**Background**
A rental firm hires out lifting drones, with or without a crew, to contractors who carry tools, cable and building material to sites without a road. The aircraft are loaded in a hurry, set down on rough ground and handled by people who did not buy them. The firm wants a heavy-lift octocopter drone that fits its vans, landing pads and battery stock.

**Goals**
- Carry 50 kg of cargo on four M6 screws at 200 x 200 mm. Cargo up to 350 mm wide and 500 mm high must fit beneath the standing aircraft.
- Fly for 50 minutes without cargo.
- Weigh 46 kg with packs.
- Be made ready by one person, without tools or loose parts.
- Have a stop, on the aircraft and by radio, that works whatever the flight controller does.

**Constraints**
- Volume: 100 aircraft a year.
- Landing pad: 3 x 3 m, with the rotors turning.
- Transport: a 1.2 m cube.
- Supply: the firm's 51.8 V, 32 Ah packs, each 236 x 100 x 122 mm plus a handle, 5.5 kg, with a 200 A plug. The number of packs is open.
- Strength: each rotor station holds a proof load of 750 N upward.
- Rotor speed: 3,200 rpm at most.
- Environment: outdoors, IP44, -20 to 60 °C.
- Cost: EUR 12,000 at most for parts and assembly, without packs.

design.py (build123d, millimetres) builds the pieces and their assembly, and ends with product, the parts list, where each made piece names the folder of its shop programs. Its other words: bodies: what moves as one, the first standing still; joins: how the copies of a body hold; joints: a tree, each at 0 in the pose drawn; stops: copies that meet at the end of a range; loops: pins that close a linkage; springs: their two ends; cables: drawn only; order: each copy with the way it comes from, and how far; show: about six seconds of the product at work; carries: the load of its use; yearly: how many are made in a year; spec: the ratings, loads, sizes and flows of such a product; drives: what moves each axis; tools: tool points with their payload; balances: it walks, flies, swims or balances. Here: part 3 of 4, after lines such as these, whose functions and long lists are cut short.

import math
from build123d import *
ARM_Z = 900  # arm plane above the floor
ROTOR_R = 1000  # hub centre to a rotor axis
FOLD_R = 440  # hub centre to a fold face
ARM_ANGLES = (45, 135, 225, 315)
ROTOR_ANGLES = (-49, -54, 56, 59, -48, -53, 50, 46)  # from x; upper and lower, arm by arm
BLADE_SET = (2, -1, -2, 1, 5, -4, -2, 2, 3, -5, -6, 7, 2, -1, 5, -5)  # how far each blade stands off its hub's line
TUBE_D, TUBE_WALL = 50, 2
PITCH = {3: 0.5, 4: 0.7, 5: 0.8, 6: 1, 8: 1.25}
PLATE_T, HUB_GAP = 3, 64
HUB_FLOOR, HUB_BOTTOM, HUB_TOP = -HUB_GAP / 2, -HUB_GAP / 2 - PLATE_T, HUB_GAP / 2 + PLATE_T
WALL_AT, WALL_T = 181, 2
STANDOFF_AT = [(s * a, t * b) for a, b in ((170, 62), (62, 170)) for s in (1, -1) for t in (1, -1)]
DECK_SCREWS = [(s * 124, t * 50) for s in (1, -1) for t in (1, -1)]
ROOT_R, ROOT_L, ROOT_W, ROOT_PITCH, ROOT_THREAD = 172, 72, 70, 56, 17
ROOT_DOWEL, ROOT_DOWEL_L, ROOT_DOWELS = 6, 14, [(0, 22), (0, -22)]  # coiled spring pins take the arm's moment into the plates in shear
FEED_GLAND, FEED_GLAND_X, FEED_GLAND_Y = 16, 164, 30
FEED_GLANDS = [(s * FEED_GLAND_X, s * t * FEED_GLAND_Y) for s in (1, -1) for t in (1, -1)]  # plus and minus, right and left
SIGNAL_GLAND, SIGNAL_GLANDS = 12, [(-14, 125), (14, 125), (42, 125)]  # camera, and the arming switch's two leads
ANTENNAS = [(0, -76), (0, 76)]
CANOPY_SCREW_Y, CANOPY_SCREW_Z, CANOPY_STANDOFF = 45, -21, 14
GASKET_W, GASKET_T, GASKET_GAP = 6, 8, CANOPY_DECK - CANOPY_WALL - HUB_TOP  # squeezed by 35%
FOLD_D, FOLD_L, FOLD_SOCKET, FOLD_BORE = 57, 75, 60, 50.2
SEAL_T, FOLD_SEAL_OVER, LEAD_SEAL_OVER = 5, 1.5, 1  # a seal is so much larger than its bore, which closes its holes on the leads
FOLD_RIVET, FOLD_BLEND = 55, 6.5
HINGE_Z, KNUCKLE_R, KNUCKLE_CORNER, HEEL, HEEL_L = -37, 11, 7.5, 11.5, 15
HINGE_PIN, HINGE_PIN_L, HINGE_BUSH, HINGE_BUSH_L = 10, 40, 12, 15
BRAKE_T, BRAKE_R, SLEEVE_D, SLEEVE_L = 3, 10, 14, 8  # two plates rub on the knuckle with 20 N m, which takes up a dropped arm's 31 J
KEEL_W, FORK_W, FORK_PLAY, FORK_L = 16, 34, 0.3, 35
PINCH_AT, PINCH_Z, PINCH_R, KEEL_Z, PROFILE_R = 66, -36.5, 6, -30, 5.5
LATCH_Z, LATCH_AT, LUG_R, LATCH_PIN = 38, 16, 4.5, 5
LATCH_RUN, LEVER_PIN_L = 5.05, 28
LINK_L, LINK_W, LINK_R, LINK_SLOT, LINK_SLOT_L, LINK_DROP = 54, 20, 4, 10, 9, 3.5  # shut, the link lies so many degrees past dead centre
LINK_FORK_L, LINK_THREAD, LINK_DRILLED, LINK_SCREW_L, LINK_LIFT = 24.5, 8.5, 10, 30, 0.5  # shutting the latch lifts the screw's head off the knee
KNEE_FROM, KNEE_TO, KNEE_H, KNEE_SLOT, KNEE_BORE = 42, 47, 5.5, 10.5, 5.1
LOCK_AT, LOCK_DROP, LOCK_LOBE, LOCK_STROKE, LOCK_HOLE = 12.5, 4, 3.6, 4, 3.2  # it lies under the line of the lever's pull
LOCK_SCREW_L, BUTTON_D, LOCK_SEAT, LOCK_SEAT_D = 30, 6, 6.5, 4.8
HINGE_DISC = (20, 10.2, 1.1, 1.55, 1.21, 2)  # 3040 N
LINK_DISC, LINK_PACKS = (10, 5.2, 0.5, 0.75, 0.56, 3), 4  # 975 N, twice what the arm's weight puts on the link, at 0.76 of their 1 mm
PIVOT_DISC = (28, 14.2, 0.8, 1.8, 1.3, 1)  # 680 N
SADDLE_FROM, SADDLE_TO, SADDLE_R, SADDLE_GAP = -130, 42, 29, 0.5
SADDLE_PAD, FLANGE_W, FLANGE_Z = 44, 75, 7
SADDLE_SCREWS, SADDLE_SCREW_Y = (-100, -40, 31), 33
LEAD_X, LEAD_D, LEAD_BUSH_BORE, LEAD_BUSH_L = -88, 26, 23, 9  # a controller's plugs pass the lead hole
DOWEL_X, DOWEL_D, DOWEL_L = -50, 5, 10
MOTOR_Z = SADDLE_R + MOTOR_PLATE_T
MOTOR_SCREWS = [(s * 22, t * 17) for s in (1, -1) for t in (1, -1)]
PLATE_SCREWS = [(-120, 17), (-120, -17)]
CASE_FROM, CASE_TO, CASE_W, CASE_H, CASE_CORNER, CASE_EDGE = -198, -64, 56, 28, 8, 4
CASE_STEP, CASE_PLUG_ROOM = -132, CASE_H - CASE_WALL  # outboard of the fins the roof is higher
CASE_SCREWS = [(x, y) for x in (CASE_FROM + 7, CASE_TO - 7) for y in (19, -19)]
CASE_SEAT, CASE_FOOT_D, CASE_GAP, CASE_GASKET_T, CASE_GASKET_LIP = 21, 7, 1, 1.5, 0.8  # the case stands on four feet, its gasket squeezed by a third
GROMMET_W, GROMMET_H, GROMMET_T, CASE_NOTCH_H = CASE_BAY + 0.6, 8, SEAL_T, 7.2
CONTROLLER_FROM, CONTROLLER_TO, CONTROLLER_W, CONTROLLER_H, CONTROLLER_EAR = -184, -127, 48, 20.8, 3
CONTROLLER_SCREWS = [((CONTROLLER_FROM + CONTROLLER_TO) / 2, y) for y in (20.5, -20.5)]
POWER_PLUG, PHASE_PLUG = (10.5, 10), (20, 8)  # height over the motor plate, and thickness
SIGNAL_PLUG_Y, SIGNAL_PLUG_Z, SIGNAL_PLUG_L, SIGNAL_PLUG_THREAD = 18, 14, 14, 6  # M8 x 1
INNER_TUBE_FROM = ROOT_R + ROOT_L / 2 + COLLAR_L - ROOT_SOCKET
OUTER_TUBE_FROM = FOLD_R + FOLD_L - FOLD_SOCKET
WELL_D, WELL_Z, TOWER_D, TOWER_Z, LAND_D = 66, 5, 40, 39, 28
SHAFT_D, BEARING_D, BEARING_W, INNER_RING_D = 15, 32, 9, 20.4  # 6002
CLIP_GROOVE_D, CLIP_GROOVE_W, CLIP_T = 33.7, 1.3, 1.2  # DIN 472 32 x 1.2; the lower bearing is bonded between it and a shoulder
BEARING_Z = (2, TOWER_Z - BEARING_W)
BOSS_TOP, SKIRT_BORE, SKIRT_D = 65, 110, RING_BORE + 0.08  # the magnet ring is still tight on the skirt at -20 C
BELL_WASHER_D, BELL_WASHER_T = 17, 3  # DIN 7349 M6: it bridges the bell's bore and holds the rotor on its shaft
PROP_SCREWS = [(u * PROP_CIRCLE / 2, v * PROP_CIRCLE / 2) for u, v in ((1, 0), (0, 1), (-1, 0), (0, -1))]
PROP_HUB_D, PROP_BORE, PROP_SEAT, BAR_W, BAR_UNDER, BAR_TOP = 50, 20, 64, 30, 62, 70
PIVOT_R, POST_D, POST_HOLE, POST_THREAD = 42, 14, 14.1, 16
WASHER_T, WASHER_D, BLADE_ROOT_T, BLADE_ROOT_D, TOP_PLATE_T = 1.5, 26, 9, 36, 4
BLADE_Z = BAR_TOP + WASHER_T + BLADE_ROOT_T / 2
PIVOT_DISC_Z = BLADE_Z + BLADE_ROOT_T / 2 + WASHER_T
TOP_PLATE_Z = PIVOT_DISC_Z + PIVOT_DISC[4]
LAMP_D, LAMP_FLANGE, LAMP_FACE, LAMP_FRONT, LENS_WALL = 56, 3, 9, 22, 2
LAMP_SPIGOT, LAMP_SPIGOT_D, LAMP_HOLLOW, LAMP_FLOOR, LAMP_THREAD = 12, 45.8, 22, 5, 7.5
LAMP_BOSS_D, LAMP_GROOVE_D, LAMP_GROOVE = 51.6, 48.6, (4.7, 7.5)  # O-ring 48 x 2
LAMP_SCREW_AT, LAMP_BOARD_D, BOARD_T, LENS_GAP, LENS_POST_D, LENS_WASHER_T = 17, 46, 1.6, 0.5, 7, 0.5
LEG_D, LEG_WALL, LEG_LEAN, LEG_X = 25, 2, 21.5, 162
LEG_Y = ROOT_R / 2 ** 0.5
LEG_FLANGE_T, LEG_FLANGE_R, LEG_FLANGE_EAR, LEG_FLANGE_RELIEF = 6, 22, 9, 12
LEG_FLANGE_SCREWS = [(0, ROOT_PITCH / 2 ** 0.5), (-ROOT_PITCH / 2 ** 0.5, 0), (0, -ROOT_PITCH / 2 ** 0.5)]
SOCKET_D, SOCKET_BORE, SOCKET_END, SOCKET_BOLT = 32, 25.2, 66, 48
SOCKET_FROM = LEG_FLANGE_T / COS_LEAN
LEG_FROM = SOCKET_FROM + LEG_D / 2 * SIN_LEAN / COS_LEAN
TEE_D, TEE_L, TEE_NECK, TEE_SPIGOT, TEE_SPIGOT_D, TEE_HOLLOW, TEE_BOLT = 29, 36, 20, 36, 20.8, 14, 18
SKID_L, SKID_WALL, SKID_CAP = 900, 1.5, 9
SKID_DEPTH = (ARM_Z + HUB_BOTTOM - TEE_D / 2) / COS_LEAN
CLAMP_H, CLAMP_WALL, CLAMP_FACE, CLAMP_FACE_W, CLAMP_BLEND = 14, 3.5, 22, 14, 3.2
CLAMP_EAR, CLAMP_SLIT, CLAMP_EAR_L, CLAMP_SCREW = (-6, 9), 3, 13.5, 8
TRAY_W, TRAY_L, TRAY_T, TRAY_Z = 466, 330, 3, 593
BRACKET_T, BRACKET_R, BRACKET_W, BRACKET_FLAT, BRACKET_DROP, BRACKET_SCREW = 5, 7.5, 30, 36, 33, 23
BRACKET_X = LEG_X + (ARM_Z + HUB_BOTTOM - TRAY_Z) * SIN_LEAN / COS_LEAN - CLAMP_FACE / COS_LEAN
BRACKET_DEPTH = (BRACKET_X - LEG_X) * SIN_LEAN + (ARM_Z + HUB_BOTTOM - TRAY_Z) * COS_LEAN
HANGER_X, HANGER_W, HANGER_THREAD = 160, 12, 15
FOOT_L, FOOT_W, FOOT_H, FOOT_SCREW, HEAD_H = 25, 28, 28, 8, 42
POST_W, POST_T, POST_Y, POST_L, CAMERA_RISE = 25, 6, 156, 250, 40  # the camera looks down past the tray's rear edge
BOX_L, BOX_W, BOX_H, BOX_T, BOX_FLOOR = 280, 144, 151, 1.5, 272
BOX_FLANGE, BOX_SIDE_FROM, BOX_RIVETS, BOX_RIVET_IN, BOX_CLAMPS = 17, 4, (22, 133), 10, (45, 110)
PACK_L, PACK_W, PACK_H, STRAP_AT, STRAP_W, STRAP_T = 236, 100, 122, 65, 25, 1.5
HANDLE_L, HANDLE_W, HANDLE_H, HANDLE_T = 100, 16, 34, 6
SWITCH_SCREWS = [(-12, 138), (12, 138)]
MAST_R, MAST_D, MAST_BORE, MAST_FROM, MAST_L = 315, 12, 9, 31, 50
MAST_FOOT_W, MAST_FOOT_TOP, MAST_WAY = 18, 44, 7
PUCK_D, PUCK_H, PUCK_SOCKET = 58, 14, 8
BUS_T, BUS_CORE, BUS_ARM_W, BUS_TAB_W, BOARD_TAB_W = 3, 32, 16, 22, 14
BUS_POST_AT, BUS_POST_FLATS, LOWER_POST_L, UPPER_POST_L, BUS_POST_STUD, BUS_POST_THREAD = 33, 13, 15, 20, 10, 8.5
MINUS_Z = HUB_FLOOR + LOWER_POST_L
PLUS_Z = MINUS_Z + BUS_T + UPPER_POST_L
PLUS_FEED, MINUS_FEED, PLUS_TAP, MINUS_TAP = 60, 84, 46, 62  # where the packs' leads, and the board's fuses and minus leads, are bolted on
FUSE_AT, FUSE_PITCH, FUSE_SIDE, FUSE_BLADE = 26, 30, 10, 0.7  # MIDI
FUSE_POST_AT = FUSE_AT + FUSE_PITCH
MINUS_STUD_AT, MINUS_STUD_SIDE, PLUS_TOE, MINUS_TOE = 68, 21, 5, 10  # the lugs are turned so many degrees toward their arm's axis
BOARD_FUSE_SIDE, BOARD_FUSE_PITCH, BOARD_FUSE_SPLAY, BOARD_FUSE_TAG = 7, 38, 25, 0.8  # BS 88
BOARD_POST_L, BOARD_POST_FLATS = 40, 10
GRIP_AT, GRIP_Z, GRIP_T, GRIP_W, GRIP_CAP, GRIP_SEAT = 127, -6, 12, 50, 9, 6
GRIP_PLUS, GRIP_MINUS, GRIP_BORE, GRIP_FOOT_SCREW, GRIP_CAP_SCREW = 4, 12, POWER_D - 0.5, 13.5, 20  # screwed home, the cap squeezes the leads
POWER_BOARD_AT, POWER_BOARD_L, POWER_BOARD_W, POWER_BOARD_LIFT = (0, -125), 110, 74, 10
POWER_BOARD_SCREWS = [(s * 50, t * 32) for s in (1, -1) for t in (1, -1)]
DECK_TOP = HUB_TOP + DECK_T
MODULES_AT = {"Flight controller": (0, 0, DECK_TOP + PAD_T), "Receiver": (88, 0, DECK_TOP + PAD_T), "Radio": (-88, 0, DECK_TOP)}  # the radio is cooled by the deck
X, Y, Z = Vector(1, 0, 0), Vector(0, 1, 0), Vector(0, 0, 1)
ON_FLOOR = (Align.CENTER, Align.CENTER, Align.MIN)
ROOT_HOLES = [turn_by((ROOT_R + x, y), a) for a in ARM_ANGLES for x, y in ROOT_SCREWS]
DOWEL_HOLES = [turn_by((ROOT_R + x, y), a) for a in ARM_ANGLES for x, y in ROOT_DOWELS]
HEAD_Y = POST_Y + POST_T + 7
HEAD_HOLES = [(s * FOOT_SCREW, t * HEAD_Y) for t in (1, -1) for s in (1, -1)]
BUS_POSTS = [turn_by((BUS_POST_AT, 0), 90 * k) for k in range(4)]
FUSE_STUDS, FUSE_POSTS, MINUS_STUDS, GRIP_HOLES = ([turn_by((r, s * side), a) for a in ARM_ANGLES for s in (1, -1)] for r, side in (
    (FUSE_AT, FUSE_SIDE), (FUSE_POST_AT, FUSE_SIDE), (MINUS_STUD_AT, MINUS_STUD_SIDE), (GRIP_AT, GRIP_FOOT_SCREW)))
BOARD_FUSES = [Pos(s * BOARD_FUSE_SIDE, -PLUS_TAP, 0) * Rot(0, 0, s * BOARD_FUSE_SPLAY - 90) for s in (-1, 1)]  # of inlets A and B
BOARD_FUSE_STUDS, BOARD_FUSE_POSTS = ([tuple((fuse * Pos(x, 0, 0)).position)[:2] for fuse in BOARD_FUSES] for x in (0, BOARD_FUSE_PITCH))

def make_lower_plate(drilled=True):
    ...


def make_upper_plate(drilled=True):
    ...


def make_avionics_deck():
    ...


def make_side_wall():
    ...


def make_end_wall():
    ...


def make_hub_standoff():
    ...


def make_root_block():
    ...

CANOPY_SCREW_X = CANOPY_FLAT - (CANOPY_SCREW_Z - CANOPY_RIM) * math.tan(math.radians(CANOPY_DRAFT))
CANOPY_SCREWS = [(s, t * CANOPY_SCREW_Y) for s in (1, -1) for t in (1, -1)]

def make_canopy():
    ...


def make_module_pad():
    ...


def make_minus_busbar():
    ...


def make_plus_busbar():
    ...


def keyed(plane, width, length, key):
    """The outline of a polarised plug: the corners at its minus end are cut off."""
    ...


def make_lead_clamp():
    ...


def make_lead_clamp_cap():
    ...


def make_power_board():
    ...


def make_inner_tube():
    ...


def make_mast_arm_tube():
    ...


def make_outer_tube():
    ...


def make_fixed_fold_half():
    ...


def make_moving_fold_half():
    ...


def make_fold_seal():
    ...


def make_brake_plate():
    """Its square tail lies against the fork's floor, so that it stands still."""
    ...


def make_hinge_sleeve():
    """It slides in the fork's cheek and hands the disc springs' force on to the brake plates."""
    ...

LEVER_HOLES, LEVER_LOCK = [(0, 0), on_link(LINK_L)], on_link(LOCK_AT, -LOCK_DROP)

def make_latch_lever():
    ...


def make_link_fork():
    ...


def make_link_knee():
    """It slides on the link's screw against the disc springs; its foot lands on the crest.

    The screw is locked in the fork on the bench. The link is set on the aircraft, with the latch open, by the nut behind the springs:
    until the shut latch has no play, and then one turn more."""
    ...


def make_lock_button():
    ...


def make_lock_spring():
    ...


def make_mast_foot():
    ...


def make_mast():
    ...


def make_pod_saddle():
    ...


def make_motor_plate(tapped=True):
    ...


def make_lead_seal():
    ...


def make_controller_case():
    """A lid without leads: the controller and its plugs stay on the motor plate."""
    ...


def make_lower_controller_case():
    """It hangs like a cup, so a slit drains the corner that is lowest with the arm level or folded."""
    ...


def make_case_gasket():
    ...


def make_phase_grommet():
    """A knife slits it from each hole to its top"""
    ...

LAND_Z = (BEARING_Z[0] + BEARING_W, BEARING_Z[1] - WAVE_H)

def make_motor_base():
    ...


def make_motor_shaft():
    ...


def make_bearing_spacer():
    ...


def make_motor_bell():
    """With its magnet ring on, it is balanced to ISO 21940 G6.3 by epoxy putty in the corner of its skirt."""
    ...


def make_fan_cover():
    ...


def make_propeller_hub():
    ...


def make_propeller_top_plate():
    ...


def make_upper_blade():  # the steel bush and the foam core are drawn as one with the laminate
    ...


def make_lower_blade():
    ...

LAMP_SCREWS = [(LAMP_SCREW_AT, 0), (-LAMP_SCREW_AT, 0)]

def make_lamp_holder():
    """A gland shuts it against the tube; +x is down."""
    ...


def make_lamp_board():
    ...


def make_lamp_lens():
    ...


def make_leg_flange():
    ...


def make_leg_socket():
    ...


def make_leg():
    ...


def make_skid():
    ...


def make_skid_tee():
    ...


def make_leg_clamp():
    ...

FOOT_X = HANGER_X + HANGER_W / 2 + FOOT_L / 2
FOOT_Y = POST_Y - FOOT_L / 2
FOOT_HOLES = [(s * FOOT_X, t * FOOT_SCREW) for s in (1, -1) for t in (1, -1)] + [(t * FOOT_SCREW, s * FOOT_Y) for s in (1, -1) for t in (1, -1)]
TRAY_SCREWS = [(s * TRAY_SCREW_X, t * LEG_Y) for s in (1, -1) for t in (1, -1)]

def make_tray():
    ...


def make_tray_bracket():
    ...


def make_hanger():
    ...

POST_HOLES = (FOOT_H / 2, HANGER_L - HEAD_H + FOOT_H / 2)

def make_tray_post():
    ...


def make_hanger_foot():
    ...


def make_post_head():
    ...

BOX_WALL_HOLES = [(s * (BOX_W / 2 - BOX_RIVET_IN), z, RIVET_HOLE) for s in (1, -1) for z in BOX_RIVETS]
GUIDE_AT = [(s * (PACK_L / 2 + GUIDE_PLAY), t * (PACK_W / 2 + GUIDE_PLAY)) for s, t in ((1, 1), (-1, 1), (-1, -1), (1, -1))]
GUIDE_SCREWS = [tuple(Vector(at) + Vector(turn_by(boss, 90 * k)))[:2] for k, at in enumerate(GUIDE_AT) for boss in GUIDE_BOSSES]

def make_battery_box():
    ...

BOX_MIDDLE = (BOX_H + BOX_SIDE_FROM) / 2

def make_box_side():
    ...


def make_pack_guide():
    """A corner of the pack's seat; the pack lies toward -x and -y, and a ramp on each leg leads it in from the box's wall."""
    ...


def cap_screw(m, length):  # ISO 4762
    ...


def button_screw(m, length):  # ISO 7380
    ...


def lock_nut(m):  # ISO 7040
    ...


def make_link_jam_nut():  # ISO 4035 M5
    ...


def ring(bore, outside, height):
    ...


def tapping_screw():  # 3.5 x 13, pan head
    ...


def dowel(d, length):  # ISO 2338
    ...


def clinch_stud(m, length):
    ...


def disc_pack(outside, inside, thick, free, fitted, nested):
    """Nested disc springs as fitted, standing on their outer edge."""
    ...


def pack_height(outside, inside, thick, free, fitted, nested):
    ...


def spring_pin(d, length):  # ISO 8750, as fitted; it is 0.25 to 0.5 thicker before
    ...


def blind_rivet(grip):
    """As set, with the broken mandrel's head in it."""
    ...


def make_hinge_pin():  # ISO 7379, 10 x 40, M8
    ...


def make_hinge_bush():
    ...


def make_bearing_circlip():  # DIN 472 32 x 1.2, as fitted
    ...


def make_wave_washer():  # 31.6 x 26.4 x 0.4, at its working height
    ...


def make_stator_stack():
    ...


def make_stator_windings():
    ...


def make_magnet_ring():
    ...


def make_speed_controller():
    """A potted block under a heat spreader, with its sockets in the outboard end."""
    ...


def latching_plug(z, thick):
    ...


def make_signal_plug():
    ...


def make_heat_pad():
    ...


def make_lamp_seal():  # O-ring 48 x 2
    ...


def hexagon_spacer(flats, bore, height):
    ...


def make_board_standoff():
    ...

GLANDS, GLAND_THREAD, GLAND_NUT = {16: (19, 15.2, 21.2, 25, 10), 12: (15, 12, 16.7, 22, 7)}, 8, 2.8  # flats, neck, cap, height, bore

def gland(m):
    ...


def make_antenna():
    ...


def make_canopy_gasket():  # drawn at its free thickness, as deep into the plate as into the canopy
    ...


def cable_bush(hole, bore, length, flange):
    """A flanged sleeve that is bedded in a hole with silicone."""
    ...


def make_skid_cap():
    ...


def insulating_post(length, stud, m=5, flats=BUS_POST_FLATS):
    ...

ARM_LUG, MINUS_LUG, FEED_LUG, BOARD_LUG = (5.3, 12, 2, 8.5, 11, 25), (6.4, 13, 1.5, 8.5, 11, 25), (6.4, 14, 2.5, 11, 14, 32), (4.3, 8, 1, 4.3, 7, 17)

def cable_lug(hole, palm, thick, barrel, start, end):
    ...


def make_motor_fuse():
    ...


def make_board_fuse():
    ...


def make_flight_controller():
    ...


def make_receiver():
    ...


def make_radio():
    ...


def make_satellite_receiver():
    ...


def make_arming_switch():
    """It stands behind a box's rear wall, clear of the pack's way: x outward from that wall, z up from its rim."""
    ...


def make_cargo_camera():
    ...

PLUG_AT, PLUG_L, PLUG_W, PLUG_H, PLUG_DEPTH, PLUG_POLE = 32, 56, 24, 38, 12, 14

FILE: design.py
PLUG_NOSE = (PLUG_W - 6, PLUG_L - 6, 6)


def make_battery_pack():
    with BuildPart() as part:
        Box(PACK_L, PACK_W, PACK_H, align=ON_FLOOR)
        fillet(part.edges().filter_by(Axis.X), 6)
        with BuildSketch(Plane((0, 0, PACK_H), x_dir=X, z_dir=-Y)):
            RectangleRounded(HANDLE_L, 2 * HANDLE_H, 2 * HANDLE_T)
            RectangleRounded(HANDLE_L - 2 * HANDLE_T, 2 * (HANDLE_H - HANDLE_T), HANDLE_T, mode=Mode.SUBTRACT)
        extrude(amount=HANDLE_W / 2, both=True)
        extrude(keyed(Plane((0, PLUG_AT, PACK_H), x_dir=-Y, z_dir=Z), *PLUG_NOSE), amount=-PLUG_DEPTH, mode=Mode.SUBTRACT)
    return part.part


def make_battery_plug():
    """Its plus pole lies toward +x."""
    with BuildPart() as part:
        with BuildSketch():
            RectangleRounded(PLUG_L, PLUG_W, 6)
        extrude(amount=PLUG_H)
        chamfer(part.faces().sort_by(Axis.Z)[-1].edges(), 2)
        extrude(keyed(Plane((0, 0, 0), x_dir=-Y, z_dir=Z), *PLUG_NOSE), amount=-PLUG_DEPTH)
    return part.part


def make_battery_strap():
    with BuildPart() as part:
        with BuildSketch(Plane.YZ) as sketch:
            with Locations((0, (BOX_T + PACK_H) / 2)):
                RectangleRounded(PACK_W + 2 * STRAP_T, BOX_T + PACK_H + 2 * STRAP_T, 2)
                Rectangle(PACK_W, BOX_T + PACK_H, mode=Mode.SUBTRACT)
        extrude(amount=STRAP_W / 2, both=True)
    return part.part


# ================================================================ where the copies stand
def facing(at, way):
    return Location(Plane(at, z_dir=way))


def spread(frames, places):
    return [frame * place for frame in frames for place in places]


HUB = Pos(0, 0, ARM_Z)
HERE, OVER, HALF_TURN, DOWN_X = Location(), Rot(180, 0, 0), Rot(0, 0, 180), Rot(0, 90, 0)
ARMS = [HUB * Rot(0, 0, angle) for angle in ARM_ANGLES]
ROOTS, FOLDS = spread(ARMS, [Pos(ROOT_R, 0, 0)]), spread(ARMS, [Pos(FOLD_R, 0, 0)])
LINKS, LEVERS = spread(FOLDS, [Pos(LATCH_AT, 0, LATCH_Z) * Rot(0, LINK_DROP, 0)]), spread(FOLDS, [Pos(-LATCH_AT, 0, LATCH_Z)])
HINGES = spread(FOLDS, [Pos(0, 0, HINGE_Z)])
HINGE_SPRING_Y = KEEL_W / 2 + BRAKE_T + SLEEVE_L + pack_height(*HINGE_DISC)  # where the two packs of disc springs meet
LINK_WASHER_X, M5_WASHER_T, HINGE_WASHER_T = KNEE_FROM - LINK_PACKS * pack_height(*LINK_DISC), 1, 1.6
LOCKS = spread(LINKS, [facing((LOCK_AT, -LINK_W / 2, -LOCK_DROP), Y)])
PODS = spread(ARMS, [Pos(ROTOR_R, 0, 0)])
HALVES = spread(PODS, [HERE, OVER])  # upper and lower, arm by arm
MOTORS = spread(HALVES, [Pos(0, 0, MOTOR_Z)])
SENSE = [1, -1] * 4
ROTORS = [motor * Rot(0, 0, SENSE[k] * (ROTOR_ANGLES[k] - ARM_ANGLES[k // 2])) for k, motor in enumerate(MOTORS)]
PIVOTS = [Pos(PIVOT_R, 0, 0), HALF_TURN * Pos(PIVOT_R, 0, 0)]
BLADES = [pivot * Pos(0, 0, BLADE_Z) * (HERE if SENSE[k // 2] > 0 else OVER) * Rot(0, 0, BLADE_SET[k]) for k, pivot in enumerate(spread(ROTORS, PIVOTS))]
LAMPS = spread(PODS, [Pos(SADDLE_TO, 0, 0) * DOWN_X])
SIDES = [HERE, HALF_TURN]  # right, left
LEG_PLANES = spread(SIDES, [Pos(LEG_X, 0, ARM_Z + HUB_BOTTOM) * Rot(0, -LEG_LEAN, 0)])
LEGS = spread(LEG_PLANES, [Pos(0, LEG_Y, 0), Pos(0, -LEG_Y, 0)])
SKIDS = spread(LEG_PLANES, [Pos(0, 0, -SKID_DEPTH)])
TEE_SEATS, TEE_WASHER_T = [facing((0, s * LEG_D / 2, TEE_NECK + TEE_BOLT - SKID_DEPTH), s * Y) for s in (1, -1)], 0.8
FLANGES = spread(SIDES, [Pos(LEG_Y, y, ARM_Z + HUB_BOTTOM - LEG_FLANGE_T) for y in (LEG_Y, -LEG_Y)])
BOX_CLAMP_PLACES = [leg * Pos(0, 0, z - BOX_FLOOR) * (HERE if k % 2 else OVER) for k, leg in enumerate(LEGS) for z in BOX_CLAMPS]
TRAY_CLAMP_PLACES = [leg * Pos(0, 0, -BRACKET_DEPTH - BRACKET_SCREW) * HALF_TURN * (OVER if k % 2 else HERE) for k, leg in enumerate(LEGS)]
BOXES = [plane * Pos(CLAMP_FACE + BOX_W / 2, 0, -BOX_FLOOR) * Rot(0, 0, turn) for plane, turn in zip(LEG_PLANES, (90, -90))]
PACKS = spread(LEG_PLANES, [Pos(CLAMP_FACE + BOX_W / 2, 0, BOX_T - BOX_FLOOR) * Rot(0, 0, 90)])  # the socket lies inboard
PLUGS = spread(PACKS, [Pos(0, PLUG_AT, PACK_H)])
SWITCH = BOXES[0] * Pos(BOX_L / 2, 0, BOX_H)
CAMERA = Rot(0, 0, 90) * Pos(POST_Y + POST_T, 0, TRAY_Z + TRAY_T + CAMERA_RISE)
MAST_FOOT = ARMS[0] * Location(Plane((MAST_R, 0, 0), x_dir=Z, z_dir=-X))
FUSES = spread(ARMS, [Pos(0, s * FUSE_SIDE, 0) for s in (1, -1)])  # of the upper and the lower motor, arm by arm
FUSE_Z = PLUS_Z + BUS_T
MINUS_LUGS = spread(ARMS, [Pos(MINUS_STUD_AT, s * MINUS_STUD_SIDE, MINUS_Z + BUS_T) * Rot(0, 0, -s * MINUS_TOE) for s in (1, -1)])
PLUS_LUGS = spread(ARMS, [Pos(FUSE_POST_AT, s * FUSE_SIDE, FUSE_Z) * Rot(0, 0, -s * PLUS_TOE) * OVER for s in (1, -1)])
POST_FEET = spread(FUSES, [Pos(FUSE_POST_AT, 0, MINUS_Z + BUS_T)])
GRIPS = spread(ARMS, [Pos(GRIP_AT, 0, GRIP_Z)])
SEAL_Z = SADDLE_R - LEAD_BUSH_L  # flush with the bush's inner end, so that no water stands on it
FEEDS = spread(SIDES, [HUB * Pos(PLUS_FEED, 0, PLUS_Z + BUS_T) * Rot(0, 0, 25), HUB * Pos(MINUS_FEED, 0, MINUS_Z + BUS_T) * Rot(0, 0, -20)])
TAP = HUB * Pos(0, -MINUS_TAP, MINUS_Z + BUS_T)
BOARD_LUGS = [HUB * Pos(x, y, FUSE_Z) * turn * OVER for (x, y), turn in zip(BOARD_FUSE_POSTS, (HALF_TURN, HERE))]  # plus A and B, then minus
BOARD_LUGS += [TAP * Rot(0, 0, -160), TAP * Pos(0, 0, BOARD_LUG[2]) * Rot(0, 0, -20)]
UNDER_BAR = Pos(0, 0, -BUS_T) * OVER
POWER_BOARD = HUB * Pos(*POWER_BOARD_AT, HUB_FLOOR + POWER_BOARD_LIFT)
TRAY_TOP = TRAY_Z + TRAY_T
FRONT_BACK = [Rot(0, 0, -90), Rot(0, 0, 90)]


def on_plate(points, z, way):
    return [HUB * facing((x, y, z), way) for x, y in points]


PLACES = {
    "Lower plate": [HUB * Pos(0, 0, HUB_BOTTOM)],
    "Upper plate": [HUB * Pos(0, 0, HUB_GAP / 2)],
    "Side wall": [HUB * Rot(0, 0, angle) * Location(Plane.YZ.offset(WALL_AT)) for angle in (0, 180)],
    "End wall": [HUB * Rot(0, 0, angle) * Location(Plane.YZ.offset(WALL_AT)) for angle in (90, 270)],
    "Hub standoff": on_plate(STANDOFF_AT + DECK_SCREWS, HUB_FLOOR, Z),
    "Standoff screw, thread lock": on_plate(STANDOFF_AT + DECK_SCREWS, HUB_BOTTOM, -Z) + on_plate(STANDOFF_AT, HUB_TOP, Z),
    "Avionics deck": [HUB * Pos(0, 0, HUB_TOP)],
    "Deck screw, thread lock": on_plate(DECK_SCREWS, DECK_TOP, Z),
    "Root block": ROOTS,
    "Root dowel": on_plate(DOWEL_HOLES, HUB_BOTTOM, Z) + on_plate(DOWEL_HOLES, HUB_TOP, -Z),
    "Root screw, thread lock": on_plate(ROOT_HOLES, HUB_TOP, Z) + spread(FLANGES, [facing((ROOT_PITCH / 2 ** 0.5, 0, LEG_FLANGE_T), -Z)]),
    "Feed gland": on_plate(FEED_GLANDS, HUB_BOTTOM, -Z),
    "Feed gland nut": on_plate(FEED_GLANDS, HUB_FLOOR, Z),
    "Signal gland": on_plate(SIGNAL_GLANDS, HUB_BOTTOM, -Z),
    "Signal gland nut": on_plate(SIGNAL_GLANDS, HUB_FLOOR, Z),
    "Antenna": on_plate(ANTENNAS, HUB_BOTTOM, -Z),
    "Antenna nut": on_plate(ANTENNAS, HUB_FLOOR, Z),
    "Canopy": [HUB],
    "Canopy gasket": [HUB * Pos(0, 0, HUB_TOP + (GASKET_GAP - GASKET_T) / 2)],
    "Canopy standoff": [HUB * facing((s * WALL_AT, y, CANOPY_SCREW_Z), s * X) for s, y in CANOPY_SCREWS],
    "Canopy screw, nylon patch": [HUB * facing((s * (CANOPY_SCREW_X + 0.2), y, CANOPY_SCREW_Z), s * X) for s, y in CANOPY_SCREWS],
    "Minus busbar": [HUB * Pos(0, 0, MINUS_Z)],
    "Plus busbar": [HUB * Pos(0, 0, PLUS_Z)],

    "Lower busbar post": on_plate(BUS_POSTS, HUB_FLOOR, Z),
    "Upper busbar post": on_plate(BUS_POSTS, MINUS_Z + BUS_T, Z),
    "Post screw, thread lock": on_plate(BUS_POSTS, HUB_BOTTOM, -Z) + on_plate(BUS_POSTS, PLUS_Z + BUS_T, Z),
    "Arm cable lug": PLUS_LUGS,
    "Minus cable lug": MINUS_LUGS,
    "Minus stud": spread(MINUS_LUGS, [Pos(0, 0, -BUS_T)]),
    "Minus nut": spread(MINUS_LUGS, [Pos(0, 0, MINUS_LUG[2])]),
    "Fuse post washer": POST_FEET,
    "Fuse post": spread(POST_FEET, [Pos(0, 0, M5_WASHER_T)]),
    "Fuse post screw, thread lock": spread(POST_FEET, [UNDER_BAR]),
    "Fuse stud": spread(FUSES, [Pos(FUSE_AT, 0, PLUS_Z)]),
    "Motor fuse": spread(FUSES, [Pos(FUSE_AT, 0, FUSE_Z)]),
    "Fuse nut": spread(FUSES, [Pos(FUSE_AT, 0, FUSE_Z + FUSE_BLADE)]),
    "Fuse screw, thread lock": spread(FUSES, [Pos(FUSE_POST_AT, 0, FUSE_Z + FUSE_BLADE)]),
    "Lead clamp": GRIPS,
    "Lead clamp cap": GRIPS,
    "Lead clamp screw": on_plate(GRIP_HOLES, HUB_BOTTOM, -Z) + spread(GRIPS, [Pos(0, s * GRIP_CAP_SCREW, GRIP_SEAT) for s in (1, -1)]),
    "Board fuse": spread([HUB * Pos(0, 0, FUSE_Z)], BOARD_FUSES),
    "Board fuse stud": on_plate(BOARD_FUSE_STUDS, PLUS_Z, Z),
    "Board fuse nut": on_plate(BOARD_FUSE_STUDS, FUSE_Z + BOARD_FUSE_TAG, Z),
    "Board fuse post": on_plate(BOARD_FUSE_POSTS, HUB_FLOOR, Z),
    "Board fuse screw, thread lock": on_plate(BOARD_FUSE_POSTS, HUB_BOTTOM, -Z) + on_plate(BOARD_FUSE_POSTS, FUSE_Z + BOARD_FUSE_TAG, Z),
    "Board cable lug": BOARD_LUGS,
    "Board lug bolt": [TAP * Pos(0, 0, 2 * BOARD_LUG[2])],
    "Board lug nut": [TAP * UNDER_BAR],
    "Feed cable lug": FEEDS,
    "Feed bolt": spread(FEEDS, [Pos(0, 0, FEED_LUG[2])]),
    "Feed nut": spread(FEEDS, [UNDER_BAR]),
    "Power board": [POWER_BOARD],
    "Board standoff": [POWER_BOARD * Pos(x, y, -POWER_BOARD_LIFT) for x, y in POWER_BOARD_SCREWS],
    "Board screw, thread lock": [POWER_BOARD * facing((x, y, z), way) for z, way in ((-POWER_BOARD_LIFT - PLATE_T, -Z), (BOARD_T, Z)) for x, y in POWER_BOARD_SCREWS],
    "Module pad": [HUB * Pos(x, y, DECK_TOP) * Rot(0, 0, 90) for x, y, z in MODULES_AT.values() if z > DECK_TOP],
    **{name: [HUB * Pos(*at)] for name, at in MODULES_AT.items()},
    "Mast arm tube": [ARMS[0] * Pos(INNER_TUBE_FROM, 0, 0)],
    "Inner tube": spread(ARMS[1:], [Pos(INNER_TUBE_FROM, 0, 0)]),
    "Mast foot": [MAST_FOOT],
    "Mast bush": [ARMS[0] * Pos(MAST_R, 0, MAST_FROM)],
    "Mast": [MAST_FOOT * Pos(MAST_FROM, 0, 0)],
    "Satellite receiver": [ARMS[0] * Pos(MAST_R, 0, MAST_FROM + MAST_L - PUCK_SOCKET)],
    "Fixed fold half": FOLDS,
    "Fold seal": spread(FOLDS, [Location(Plane.YZ.offset(FOLD_SOCKET - FOLD_L + k * SEAL_T)) for k in (0, 1)]),
    "Moving fold half": FOLDS,
    "Arm rivet": spread(ARMS, [facing((r, s * FOLD_D / 2, 0), s * Y) for r in (ROOT_R, FOLD_R - FOLD_RIVET, FOLD_R + FOLD_RIVET) for s in (1, -1)]),
    "Fold pinch screw, thread lock": spread(FOLDS, [facing((s * PINCH_AT, KEEL_W / 2, PINCH_Z), Y) for s in (-1, 1)]),
    "Hinge bush": spread(HINGES, [facing((0, -HINGE_BUSH_L / 2, 0), Y)]),
    "Brake plate": spread(HINGES, [Location(Plane((0, s * KEEL_W / 2, 0), x_dir=X, z_dir=s * Y)) for s in (1, -1)]),
    "Hinge sleeve": spread(HINGES, [facing((0, KEEL_W / 2 + BRAKE_T, 0), Y)]),
    "Hinge disc springs": spread(HINGES, [facing((0, HINGE_SPRING_Y, 0), s * Y) for s in (-1, 1)]),
    "Hinge pin": spread(HINGES, [facing((0, HINGE_SPRING_Y + pack_height(*HINGE_DISC) - HINGE_PIN_L, 0), Y)]),
    "Hinge washer": spread(HINGES, [facing((0, -FORK_W / 2, 0), -Y)]),
    "Hinge nut": spread(HINGES, [facing((0, -FORK_W / 2 - HINGE_WASHER_T, 0), -Y)]),
    "Link fork": LINKS,
    "Link knee": LINKS,
    "Link screw, thread lock": spread(LINKS, [facing((KNEE_TO + LINK_LIFT, 0, 0), X)]),
    "Link disc springs": spread(LINKS, [facing((KNEE_FROM - (k + k % 2) * pack_height(*LINK_DISC), 0, 0), X if k % 2 else -X) for k in range(LINK_PACKS)]),
    "Link washer": spread(LINKS, [facing((LINK_WASHER_X, 0, 0), -X)]),
    "Link nut": spread(LINKS, [facing((LINK_WASHER_X - M5_WASHER_T, 0, 0), -X)]),
    "Link jam nut": spread(LINKS, [facing((LINK_FORK_L, 0, 0), X)]),
    "Link pin": spread(LINKS, [facing((0, -LINK_W / 2, 0), Y)]),
    "Lock screw, thread lock": spread(LOCKS, [OVER]),
    "Lock spring": spread(LOCKS, [Pos(0, 0, LINK_W - LOCK_SEAT)]),
    "Lock button": spread(LOCKS, [Pos(0, 0, LINK_W + LOCK_STROKE)]),
    "Latch lever": LEVERS,
    "Lever pin": spread(LEVERS, [facing((x, -LEVER_PIN_L / 2, z), Y) for x, z in LEVER_HOLES]),
    "Outer tube": spread(ARMS, [Pos(OUTER_TUBE_FROM, 0, 0)]),
    "Pod saddle": HALVES,
    "Saddle dowel": spread(HALVES, [Pos(DOWEL_X, 0, SADDLE_R - DOWEL_L)]),
    "Lead bush": spread(HALVES, [Pos(LEAD_X, 0, SADDLE_R)]),
    "Lead seal": spread(HALVES, [Pos(LEAD_X, 0, SEAL_Z)]),
    "Saddle screw, thread lock": spread(HALVES, [Pos(x, SADDLE_SCREW_Y, FLANGE_Z) for x in SADDLE_SCREWS]),
    "Motor plate": spread(HALVES, [Pos(0, 0, SADDLE_R)]),
    "Motor plate screw, thread lock": spread(MOTORS, [Pos(x, y, 0) for x, y in PLATE_SCREWS]),
    "Speed controller": MOTORS,
    "Controller screw, thread lock": spread(MOTORS, [Pos(x, y, CONTROLLER_EAR) for x, y in CONTROLLER_SCREWS]),
    "Motor plug": MOTORS,
    "Phase plug": MOTORS,
    "Signal plug": spread(MOTORS, [facing((CONTROLLER_TO, s * SIGNAL_PLUG_Y, SIGNAL_PLUG_Z), X) for s in (1, -1)]),
    "Heat pad": spread(MOTORS, [Pos((CONTROLLER_FROM + CASE_STEP) / 2, 0, CONTROLLER_H)]),
    "Case gasket": MOTORS,
    "Phase grommet": spread(MOTORS, [Location(Plane.YZ.offset(CASE_TO - GROMMET_T))]),
    "Controller case": MOTORS[::2],
    "Lower controller case": MOTORS[1::2],
    "Case screw, thread lock": spread(MOTORS, [Pos(x, y, CASE_SEAT) for x, y in CASE_SCREWS]),
    "Motor base": MOTORS,
    "Motor screw, thread lock": spread(MOTORS, [Pos(x, y, WELL_Z) for x, y in MOTOR_SCREWS]),
    "Stator stack": MOTORS,
    "Stator windings": MOTORS,
    "Bearing outer ring": spread(MOTORS, [Pos(0, 0, z) for z in BEARING_Z]),
    "Bearing inner ring": spread(MOTORS, [Pos(0, 0, z) for z in BEARING_Z]),
    "Bearing spacer": spread(MOTORS, [Pos(0, 0, BEARING_Z[0] + BEARING_W)]),
    "Bearing circlip": spread(MOTORS, [Pos(0, 0, BEARING_Z[0] - CLIP_T)]),
    "Bearing wave washer": spread(MOTORS, [Pos(0, 0, LAND_Z[1])]),
    "Motor shaft": ROTORS,
    "Magnet ring": ROTORS,
    "Motor bell": ROTORS,
    "Bell washer": spread(ROTORS, [Pos(0, 0, BOSS_TOP)]),
    "Bell screw, thread lock": spread(ROTORS, [Pos(0, 0, BOSS_TOP + BELL_WASHER_T)]),
    "Fan cover": ROTORS,
    "Propeller hub": ROTORS,
    "Hub screw, thread lock": spread(ROTORS, [Pos(x, y, PROP_SEAT) for x, y in PROP_SCREWS]),
    "Friction washer": spread(spread(ROTORS, PIVOTS), [Pos(0, 0, z) for z in (BAR_TOP, PIVOT_DISC_Z - WASHER_T)]),
    "Pivot disc spring": spread(spread(ROTORS, PIVOTS), [Pos(0, 0, TOP_PLATE_Z) * OVER]),
    "Upper propeller blade": [place for k, place in enumerate(BLADES) if SENSE[k // 2] > 0],
    "Lower propeller blade": [place for k, place in enumerate(BLADES) if SENSE[k // 2] < 0],
    "Propeller top plate": spread(ROTORS, [Pos(0, 0, TOP_PLATE_Z)]),
    "Pivot screw, thread lock": spread(spread(ROTORS, PIVOTS), [Pos(0, 0, TOP_PLATE_Z + TOP_PLATE_T)]),
    "Lamp holder": LAMPS,
    "Lamp gland": spread(LAMPS, [facing((0, 0, -LAMP_SPIGOT), -Z)]),
    "Lamp seal": spread(LAMPS, [Pos(0, 0, sum(LAMP_GROOVE) / 2)]),
    "Lamp board": spread(LAMPS, [Pos(0, 0, LAMP_FACE)]),
    "Lamp lens": LAMPS,
    "Lens washer": spread(LAMPS, [Pos(x, y, LAMP_FRONT) for x, y in LAMP_SCREWS]),
    "Lens screw, nylon patch": spread(LAMPS, [Pos(x, y, LAMP_FRONT + LENS_WASHER_T) for x, y in LAMP_SCREWS]),
    "Leg flange": FLANGES,
    "Leg flange screw, thread lock": spread(FLANGES, [facing((x, y, 0), -Z) for x, y in LEG_FLANGE_SCREWS]),
    "Leg socket": spread(LEGS, [Pos(0, 0, -SOCKET_FROM) * DOWN_X]),
    "Leg": spread(LEGS, [Pos(0, 0, -LEG_FROM) * DOWN_X]),
    "Socket bolt": spread(LEGS, [facing((0, SOCKET_D / 2, -SOCKET_BOLT), Y)]),
    "Socket nut": spread(LEGS, [facing((0, -SOCKET_D / 2, -SOCKET_BOLT), -Y)]),
    "Skid tee": spread(LEGS, [Pos(0, 0, -SKID_DEPTH)]),
    "Tee washer": spread(LEGS, TEE_SEATS),
    "Tee bolt": spread(LEGS, [TEE_SEATS[0] * Pos(0, 0, TEE_WASHER_T)]),
    "Tee nut": spread(LEGS, [TEE_SEATS[1] * Pos(0, 0, TEE_WASHER_T)]),
    "Skid": spread(SKIDS, [Rot(0, 0, 90) * Pos(-SKID_L / 2, 0, 0)]),
    "Skid rivet": spread(LEGS, [facing((-TEE_D / 2, 0, -SKID_DEPTH), -X)]),
    "Skid cap": spread(SKIDS, [facing((0, s * SKID_L / 2, 0), s * Y) for s in (1, -1)]),
    "Leg clamp": BOX_CLAMP_PLACES + TRAY_CLAMP_PLACES,
    "Clamp screw, thread lock": spread(BOX_CLAMP_PLACES + TRAY_CLAMP_PLACES, [facing((CLAMP_EAR[0], LEG_D / 2 + CLAMP_SCREW, 0), -X)])
    + [MAST_FOOT * facing((CLAMP_EAR[0], TUBE_D / 2 + CLAMP_SCREW, 0), -X)],
    "Seat screw, thread lock": spread(BOX_CLAMP_PLACES, [facing((CLAMP_FACE + BOX_T, 0, 0), X)]),
    "Bracket screw, thread lock": spread(TRAY_CLAMP_PLACES, [facing((CLAMP_FACE + BRACKET_T, 0, 0), X)]),
    "Tray bracket": spread(SIDES, [Pos(BRACKET_X, y, TRAY_Z) for y in (LEG_Y, -LEG_Y)]),
    "Tray": [Pos(0, 0, TRAY_Z)],
    "Tray bolt": [Pos(x, y, TRAY_TOP) for x, y in TRAY_SCREWS],
    "Tray nut": [Pos(x, y, TRAY_Z - BRACKET_T) * OVER for x, y in TRAY_SCREWS],
    "Hanger": spread(SIDES, [Pos(HANGER_X, 0, TRAY_TOP)]),
    "Hanger top screw, thread lock": on_plate([(HANGER_X, 0), (-HANGER_X, 0)], HUB_FLOOR, Z),
    "Hanger screw, thread lock": spread(SIDES, [facing((HANGER_X - HANGER_W / 2, 0, TRAY_TOP + FOOT_H / 2), -X)]),
    "Hanger foot": spread(SIDES, [Pos(FOOT_X, 0, TRAY_TOP)]) + spread(FRONT_BACK, [Pos(FOOT_Y, 0, TRAY_TOP)]),
    "Foot screw, thread lock": [Pos(x, y, TRAY_Z) * OVER for x, y in FOOT_HOLES] + on_plate(HEAD_HOLES, HUB_FLOOR, Z),
    "Tray post": spread(FRONT_BACK, [Pos(POST_Y + POST_T / 2, 0, TRAY_TOP)]),
    "Post head": spread(FRONT_BACK, [Pos(HEAD_Y, 0, ARM_Z + HUB_BOTTOM) * OVER]),
    "Tray post screw, thread lock": spread(FRONT_BACK, [facing((POST_Y + POST_T, 0, TRAY_TOP + POST_HOLES[0]), X), facing((POST_Y, 0, TRAY_TOP + POST_HOLES[1]), -X)]),
    "Cargo camera": [CAMERA],
    "Camera screw, thread lock": [CAMERA * facing((-POST_T, 0, 0), -X)],
    "Battery box": BOXES,
    "Box side": spread(spread(BOXES, SIDES), [Pos(0, BOX_W / 2, BOX_MIDDLE) * Rot(90, 0, 0)]),
    "Box rivet": spread(BOXES, [facing((s * BOX_L / 2, y, z), s * X) for s in (1, -1) for y, z, _ in BOX_WALL_HOLES]),
    "Pack guide": spread(BOXES, [Pos(x, y, BOX_T) * Rot(0, 0, 90 * k) for k, (x, y) in enumerate(GUIDE_AT)]),
    "Guide screw": spread(BOXES, [Pos(x, y, 0) * OVER for x, y in GUIDE_SCREWS]),
    "Battery pack": PACKS,
    "Battery strap": spread(BOXES, [Pos(s * STRAP_AT, 0, 0) for s in (1, -1)]),
    "Battery plug": PLUGS,
    "Arming switch": [SWITCH],
    "Switch bolt": [SWITCH * facing((3, y, z - BOX_H), X) for y, z in SWITCH_SCREWS],
    "Switch nut": [SWITCH * facing((-BOX_T, y, z - BOX_H), -X) for y, z in SWITCH_SCREWS],
}


def copies(name, piece):
    return [place * piece for place in PLACES[name]]


if __name__ == "__main__":
    assembly = Compound(children=[
        *copies("Lower plate", make_lower_plate()),  # Lower plate
        *copies("Upper plate", make_upper_plate()),  # Upper plate
        *copies("Side wall", make_side_wall()),  # Side wall
        *copies("End wall", make_end_wall()),  # End wall
        *copies("Hub standoff", make_hub_standoff()),  # Hub standoff
        *copies("Standoff screw, thread lock", button_screw(4, 10)),  # Standoff screw, thread lock
        *copies("Avionics deck", make_avionics_deck()),  # Avionics deck
        *copies("Deck screw, thread lock", button_screw(4, 12)),  # Deck screw, thread lock
        *copies("Root block", make_root_block()),  # Root block
        *copies("Root dowel", spring_pin(ROOT_DOWEL, ROOT_DOWEL_L)),  # Root dowel
        *copies("Root screw, thread lock", button_screw(6, 16)),  # Root screw, thread lock
        *copies("Feed gland", gland(FEED_GLAND)),  # Feed gland
        *copies("Feed gland nut", hexagon_spacer(GLANDS[FEED_GLAND][0], FEED_GLAND, GLAND_NUT)),  # Feed gland nut
        *copies("Signal gland", gland(SIGNAL_GLAND)),  # Signal gland
        *copies("Signal gland nut", hexagon_spacer(GLANDS[SIGNAL_GLAND][0], SIGNAL_GLAND, GLAND_NUT)),  # Signal gland nut
        *copies("Antenna", make_antenna()),  # Antenna
        *copies("Antenna nut", hexagon_spacer(GLANDS[SIGNAL_GLAND][0], SIGNAL_GLAND, GLAND_NUT)),  # Antenna nut
        *copies("Canopy", make_canopy()),  # Canopy
        *copies("Canopy gasket", make_canopy_gasket()),  # Canopy gasket
        *copies("Canopy standoff", ring(4, 7.1, CANOPY_STANDOFF)),  # Canopy standoff
        *copies("Canopy screw, nylon patch", button_screw(4, 10)),  # Canopy screw, nylon patch
        *copies("Minus busbar", make_minus_busbar()),  # Minus busbar
        *copies("Plus busbar", make_plus_busbar()),  # Plus busbar
        *copies("Lower busbar post", insulating_post(LOWER_POST_L, BUS_POST_STUD)),  # Lower busbar post
        *copies("Upper busbar post", insulating_post(UPPER_POST_L, 0)),  # Upper busbar post
        *copies("Post screw, thread lock", button_screw(5, 10)),  # Post screw, thread lock
        *copies("Arm cable lug", cable_lug(*ARM_LUG)),  # Arm cable lug
        *copies("Minus cable lug", cable_lug(*MINUS_LUG)),  # Minus cable lug
        *copies("Minus stud", clinch_stud(6, 12)),  # Minus stud
        *copies("Minus nut", lock_nut(6)),  # Minus nut
        *copies("Fuse post washer", ring(5.3, 10, M5_WASHER_T)),  # Fuse post washer
        *copies("Fuse post", insulating_post(UPPER_POST_L, 0)),  # Fuse post
        *copies("Fuse post screw, thread lock", button_screw(5, 12)),  # Fuse post screw, thread lock
        *copies("Fuse stud", clinch_stud(5, 12)),  # Fuse stud
        *copies("Motor fuse", make_motor_fuse()),  # Motor fuse
        *copies("Fuse nut", lock_nut(5)),  # Fuse nut
        *copies("Fuse screw, thread lock", button_screw(5, 10)),  # Fuse screw, thread lock
        *copies("Lead clamp", make_lead_clamp()),  # Lead clamp
        *copies("Lead clamp cap", make_lead_clamp_cap()),  # Lead clamp cap
        *copies("Lead clamp screw", tapping_screw()),  # Lead clamp screw
        *copies("Board fuse", make_board_fuse()),  # Board fuse
        *copies("Board fuse stud", clinch_stud(4, 10)),  # Board fuse stud
        *copies("Board fuse nut", lock_nut(4)),  # Board fuse nut
        *copies("Board fuse post", insulating_post(BOARD_POST_L, 0, 4, BOARD_POST_FLATS)),  # Board fuse post
        *copies("Board fuse screw, thread lock", button_screw(4, 8)),  # Board fuse screw, thread lock
        *copies("Board cable lug", cable_lug(*BOARD_LUG)),  # Board cable lug
        *copies("Board lug bolt", button_screw(4, 12)),  # Board lug bolt
        *copies("Board lug nut", lock_nut(4)),  # Board lug nut
        *copies("Feed cable lug", cable_lug(*FEED_LUG)),  # Feed cable lug
        *copies("Feed bolt", cap_screw(6, 16)),  # Feed bolt
        *copies("Feed nut", lock_nut(6)),  # Feed nut
        *copies("Power board", make_power_board()),  # Power board
        *copies("Board standoff", make_board_standoff()),  # Board standoff
        *copies("Board screw, thread lock", button_screw(3, 6)),  # Board screw, thread lock
        *copies("Module pad", make_module_pad()),  # Module pad
        *copies("Flight controller", make_flight_controller()),  # Flight controller
        *copies("Radio", make_radio()),  # Radio
        *copies("Receiver", make_receiver()),  # Receiver
        *copies("Mast arm tube", make_mast_arm_tube()),  # Mast arm tube
        *copies("Inner tube", make_inner_tube()),  # Inner tube
        *copies("Mast foot", make_mast_foot()),  # Mast foot
        *copies("Mast bush", cable_bush(MAST_WAY, 5, 8, 8.5)),  # Mast bush
        *copies("Mast", make_mast()),  # Mast
        *copies("Satellite receiver", make_satellite_receiver()),  # Satellite receiver
        *copies("Fixed fold half", make_fixed_fold_half()),  # Fixed fold half
        *copies("Fold seal", make_fold_seal()),  # Fold seal
        *copies("Moving fold half", make_moving_fold_half()),  # Moving fold half
        *copies("Arm rivet", blind_rivet(FOLD_D / 2 - TUBE_D / 2 + TUBE_WALL)),  # Arm rivet
        *copies("Fold pinch screw, thread lock", cap_screw(5, 16)),  # Fold pinch screw, thread lock
        *copies("Hinge bush", make_hinge_bush()),  # Hinge bush
        *copies("Brake plate", make_brake_plate()),  # Brake plate
        *copies("Hinge sleeve", make_hinge_sleeve()),  # Hinge sleeve
        *copies("Hinge disc springs", disc_pack(*HINGE_DISC)),  # Hinge disc springs
        *copies("Hinge pin", make_hinge_pin()),  # Hinge pin
        *copies("Hinge washer", ring(8.4, 16, HINGE_WASHER_T)),  # Hinge washer
        *copies("Hinge nut", lock_nut(8)),  # Hinge nut
        *copies("Link fork", make_link_fork()),  # Link fork
        *copies("Link knee", make_link_knee()),  # Link knee
        *copies("Link screw, thread lock", button_screw(5, LINK_SCREW_L)),  # Link screw, thread lock
        *copies("Link disc springs", disc_pack(*LINK_DISC)),  # Link disc springs
        *copies("Link washer", ring(5.3, 10, M5_WASHER_T)),  # Link washer
        *copies("Link nut", lock_nut(5)),  # Link nut
        *copies("Link jam nut", make_link_jam_nut()),  # Link jam nut
        *copies("Link pin", dowel(LATCH_PIN, LINK_W)),  # Link pin
        *copies("Lock screw, thread lock", cap_screw(3, LOCK_SCREW_L)),  # Lock screw, thread lock
        *copies("Lock spring", make_lock_spring()),  # Lock spring
        *copies("Lock button", make_lock_button()),  # Lock button
        *copies("Latch lever", make_latch_lever()),  # Latch lever
        *copies("Lever pin", dowel(LATCH_PIN, LEVER_PIN_L)),  # Lever pin
        *copies("Outer tube", make_outer_tube()),  # Outer tube
        *copies("Pod saddle", make_pod_saddle()),  # Pod saddle
        *copies("Saddle dowel", spring_pin(DOWEL_D, DOWEL_L)),  # Saddle dowel
        *copies("Lead bush", cable_bush(LEAD_D, LEAD_BUSH_BORE, LEAD_BUSH_L, LEAD_D + 3.5)),  # Lead bush
        *copies("Lead seal", make_lead_seal()),  # Lead seal
        *copies("Saddle screw, thread lock", cap_screw(4, 14)),  # Saddle screw, thread lock
        *copies("Motor plate", make_motor_plate()),  # Motor plate
        *copies("Motor plate screw, thread lock", button_screw(5, 10)),  # Motor plate screw, thread lock
        *copies("Speed controller", make_speed_controller()),  # Speed controller
        *copies("Controller screw, thread lock", button_screw(3, 8)),  # Controller screw, thread lock
        *copies("Motor plug", latching_plug(*POWER_PLUG)),  # Motor plug
        *copies("Phase plug", latching_plug(*PHASE_PLUG)),  # Phase plug
        *copies("Signal plug", make_signal_plug()),  # Signal plug
        *copies("Heat pad", make_heat_pad()),  # Heat pad
        *copies("Case gasket", make_case_gasket()),  # Case gasket
        *copies("Phase grommet", make_phase_grommet()),  # Phase grommet
        *copies("Controller case", make_controller_case()),  # Controller case
        *copies("Lower controller case", make_lower_controller_case()),  # Lower controller case
        *copies("Case screw, thread lock", cap_screw(3, 25)),  # Case screw, thread lock
        *copies("Motor base", make_motor_base()),  # Motor base
        *copies("Motor screw, thread lock", cap_screw(5, 16)),  # Motor screw, thread lock
        *copies("Stator stack", make_stator_stack()),  # Stator stack
        *copies("Stator windings", make_stator_windings()),  # Stator windings
        *copies("Bearing outer ring", ring(INNER_RING_D + 0.6, BEARING_D, BEARING_W)),  # Bearing outer ring
        *copies("Bearing inner ring", ring(SHAFT_D, INNER_RING_D, BEARING_W)),  # Bearing inner ring
        *copies("Bearing spacer", make_bearing_spacer()),  # Bearing spacer
        *copies("Bearing circlip", make_bearing_circlip()),  # Bearing circlip
        *copies("Bearing wave washer", make_wave_washer()),  # Bearing wave washer
        *copies("Motor shaft", make_motor_shaft()),  # Motor shaft
        *copies("Magnet ring", make_magnet_ring()),  # Magnet ring
        *copies("Motor bell", make_motor_bell()),  # Motor bell
        *copies("Bell washer", ring(6.4, BELL_WASHER_D, BELL_WASHER_T)),  # Bell washer
        *copies("Bell screw, thread lock", button_screw(6, 16)),  # Bell screw, thread lock
        *copies("Fan cover", make_fan_cover()),  # Fan cover
        *copies("Propeller hub", make_propeller_hub()),  # Propeller hub
        *copies("Hub screw, thread lock", cap_screw(4, 14)),  # Hub screw, thread lock

        *copies("Friction washer", ring(POST_HOLE, WASHER_D, WASHER_T)),  # Friction washer
        *copies("Pivot disc spring", disc_pack(*PIVOT_DISC)),  # Pivot disc spring
        *copies("Upper propeller blade", make_upper_blade()),  # Upper propeller blade
        *copies("Lower propeller blade", make_lower_blade()),  # Lower propeller blade
        *copies("Propeller top plate", make_propeller_top_plate()),  # Propeller top plate
        *copies("Pivot screw, thread lock", button_screw(6, 16)),  # Pivot screw, thread lock
        *copies("Lamp holder", make_lamp_holder()),  # Lamp holder
        *copies("Lamp gland", gland(SIGNAL_GLAND)),  # Lamp gland
        *copies("Lamp seal", make_lamp_seal()),  # Lamp seal
        *copies("Lamp board", make_lamp_board()),  # Lamp board
        *copies("Lamp lens", make_lamp_lens()),  # Lamp lens
        *copies("Lens washer", ring(3.2, 7, LENS_WASHER_T)),  # Lens washer
        *copies("Lens screw, nylon patch", button_screw(3, 20)),  # Lens screw, nylon patch
        *copies("Leg flange", make_leg_flange()),  # Leg flange
        *copies("Leg flange screw, thread lock", cap_screw(6, 20)),  # Leg flange screw, thread lock
        *copies("Leg socket", make_leg_socket()),  # Leg socket
        *copies("Leg", make_leg()),  # Leg
        *copies("Socket bolt", cap_screw(4, 40)),  # Socket bolt
        *copies("Socket nut", lock_nut(4)),  # Socket nut
        *copies("Skid tee", make_skid_tee()),  # Skid tee
        *copies("Tee washer", ring(4.3, 9, TEE_WASHER_T)),  # Tee washer
        *copies("Tee bolt", cap_screw(4, 35)),  # Tee bolt
        *copies("Tee nut", lock_nut(4)),  # Tee nut
        *copies("Skid", make_skid()),  # Skid
        *copies("Skid rivet", blind_rivet(TEE_D / 2 - LEG_D / 2 + SKID_WALL + 0.2)),  # Skid rivet
        *copies("Skid cap", make_skid_cap()),  # Skid cap
        *copies("Leg clamp", make_leg_clamp()),  # Leg clamp
        *copies("Clamp screw, thread lock", cap_screw(4, 14)),  # Clamp screw, thread lock
        *copies("Seat screw, thread lock", button_screw(5, 10)),  # Seat screw, thread lock
        *copies("Bracket screw, thread lock", button_screw(5, 12)),  # Bracket screw, thread lock
        *copies("Tray bracket", make_tray_bracket()),  # Tray bracket
        *copies("Tray", make_tray()),  # Tray
        *copies("Tray bolt", button_screw(5, 16)),  # Tray bolt
        *copies("Tray nut", lock_nut(5)),  # Tray nut
        *copies("Hanger", make_hanger()),  # Hanger
        *copies("Hanger top screw, thread lock", button_screw(6, 16)),  # Hanger top screw, thread lock
        *copies("Hanger screw, thread lock", cap_screw(6, 20)),  # Hanger screw, thread lock
        *copies("Hanger foot", make_hanger_foot()),  # Hanger foot
        *copies("Foot screw, thread lock", button_screw(5, 10)),  # Foot screw, thread lock
        *copies("Tray post", make_tray_post()),  # Tray post
        *copies("Post head", make_post_head()),  # Post head
        *copies("Tray post screw, thread lock", button_screw(6, 16)),  # Tray post screw, thread lock
        *copies("Cargo camera", make_cargo_camera()),  # Cargo camera
        *copies("Camera screw, thread lock", cap_screw(4, 14)),  # Camera screw, thread lock
        *copies("Battery box", make_battery_box()),  # Battery box
        *copies("Box side", make_box_side()),  # Box side
        *copies("Box rivet", blind_rivet(2 * BOX_T)),  # Box rivet
        *copies("Pack guide", make_pack_guide()),  # Pack guide
        *copies("Guide screw", tapping_screw()),  # Guide screw
        *copies("Battery pack", make_battery_pack()),  # Battery pack
        *copies("Battery strap", make_battery_strap()),  # Battery strap
        *copies("Battery plug", make_battery_plug()),  # Battery plug
        *copies("Arming switch", make_arming_switch()),  # Arming switch
        *copies("Switch bolt", button_screw(4, 12)),  # Switch bolt
        *copies("Switch nut", lock_nut(4)),  # Switch nut
    ])


# ================================================================ the product
BLACK, SLATE, CARBON, BLADE_BLUE = "#15171a anodised", "#232b36 anodised", "#232b36 plastic", "#7c98b6 plastic"
MOTOR = "frameless brushless outrunner motor 11120, 85 KV, 36 slots, 42 poles, 8.5 N m, 14 N m peak, sensorless"
BLADE_PAIR = "folding propeller blade 48 inch, {}, carbon-epoxy on a foam core, with steel root bush, 3500 rpm, sold in pairs matched to 0.3 g and balanced"
POST = "insulating standoff M{} x {}, {}, hexagon {}, with brass inserts"
DISCS = "disc spring DIN 2093 {}"


def made(folder, material, finish):
    return {"folder": folder, "material": material, "finish": finish}


def bought(name, material, finish, grams, **more):
    return {"bought": name, "material": material, "finish": finish, "grams": grams, **more}


def thread(m, start, end, male=False):
    return {"male": male, "d": m, "pitch": PITCH[m], "from": start, "to": end}


def gland_thread(m, to=GLAND_NUT, male=False):
    return [{"male": male, "d": m, "pitch": 1.5, "from": (0, 0, 0), "to": (0, 0, to)}]


def carbon_tube(d, wall, length, finish):
    grams = round(math.pi * (d - wall) * wall * length * 1.55e-3)
    return bought(f"roll-wrapped carbon fibre tube {d} x {d - 2 * wall}, ground outside, cut to {length:.0f} and drilled by its supplier", "carbon fibre epoxy", finish, grams)


STANDOFF_THREADS = [thread(3, (0, 0, z), (0, 0, POWER_BOARD_LIFT / 2)) for z in (0, POWER_BOARD_LIFT)]
LOWER_POST_THREADS = [thread(5, (0, 0, 0), (0, 0, BUS_POST_THREAD)), thread(5, (0, 0, LOWER_POST_L), (0, 0, LOWER_POST_L + BUS_POST_STUD), True)]
UPPER_POST_THREADS = [thread(5, (0, 0, 0), (0, 0, BUS_POST_THREAD)), thread(5, (0, 0, UPPER_POST_L), (0, 0, UPPER_POST_L - BUS_POST_THREAD))]
BOARD_POST_THREADS = [thread(4, (0, 0, 0), (0, 0, BUS_POST_THREAD)), thread(4, (0, 0, BOARD_POST_L), (0, 0, BOARD_POST_L - BUS_POST_THREAD))]
SIGNAL_PLUG_THREADS = [{"male": True, "d": 8, "pitch": 1, "from": (0, 0, 0), "to": (0, 0, -SIGNAL_PLUG_THREAD)}]
CONTROLLER_THREADS = [{"male": False, "d": 8, "pitch": 1, "from": (CONTROLLER_TO, y, SIGNAL_PLUG_Z), "to": (CONTROLLER_TO - SIGNAL_PLUG_THREAD - 2, y, SIGNAL_PLUG_Z)}
                      for y in (SIGNAL_PLUG_Y, -SIGNAL_PLUG_Y)]
PIECES = {
    "Lower plate": made("lower_plate", "aluminium 7075-T6", BLACK),
    "Upper plate": made("upper_plate", "aluminium 7075-T6", BLACK),
    "Side wall": made("side_wall", "aluminium 5052-H32", BLACK),
    "End wall": made("end_wall", "aluminium 5052-H32", BLACK),
    "Hub standoff": made("hub_standoff", "aluminium 6061-T6", "#b3202a anodised"),
    "Standoff screw, thread lock": {"bought": "ISO7380 M4x10", "finish": "stainless steel"},
    "Avionics deck": made("avionics_deck", "aluminium 5052-H32", BLACK),
    "Deck screw, thread lock": {"bought": "ISO7380 M4x12", "finish": "stainless steel"},
    "Root block": made("root_block", "aluminium 6061-T6", BLACK),
    "Root dowel": bought("coiled spring pin ISO 8750 6 x 14", "stainless steel", "stainless steel", 2),
    "Root screw, thread lock": {"bought": "ISO7380 M6x16", "finish": "black zinc flake"},
    "Feed gland": {"bought": "GLAND M16", "finish": "black plastic"},
    "Feed gland nut": bought("thin panel nut M16x1.5, hexagon 19, 2.8 thick, brass", "brass", "nickel", 3.09, threads=gland_thread(FEED_GLAND)),
    "Signal gland": {"bought": "GLAND M12", "finish": "black plastic"},
    "Signal gland nut": bought("thin panel nut M12x1.5, hexagon 15, 2.8 thick, brass", "brass", "nickel", 2.27, threads=gland_thread(SIGNAL_GLAND)),
    "Antenna": bought("through-hole stub antenna 1.4 and 2.4 GHz, M12 stud, with coaxial lead, IP67", "ABS and brass", "black plastic", 22, threads=gland_thread(SIGNAL_GLAND, -GLAND_THREAD, True)),
    "Antenna nut": bought("thin panel nut M12x1.5, hexagon 15, 2.8 thick, brass", "brass", "nickel", 2.27, threads=gland_thread(SIGNAL_GLAND)),
    "Canopy": made("canopy", "ASA", "#8497a6 plastic"),
    "Canopy gasket": bought("self-adhesive closed-cell EPDM foam tape, 6 wide, 8 thick", "foam", "black rubber", 9),
    "Canopy standoff": {"bought": "STANDOFF M4x14"},
    "Canopy screw, nylon patch": {"bought": "ISO7380 M4x10", "finish": "stainless steel"},
    "Minus busbar": made("minus_busbar", "copper", "tin-plated copper"),
    "Plus busbar": made("plus_busbar", "copper", "tin-plated copper"),
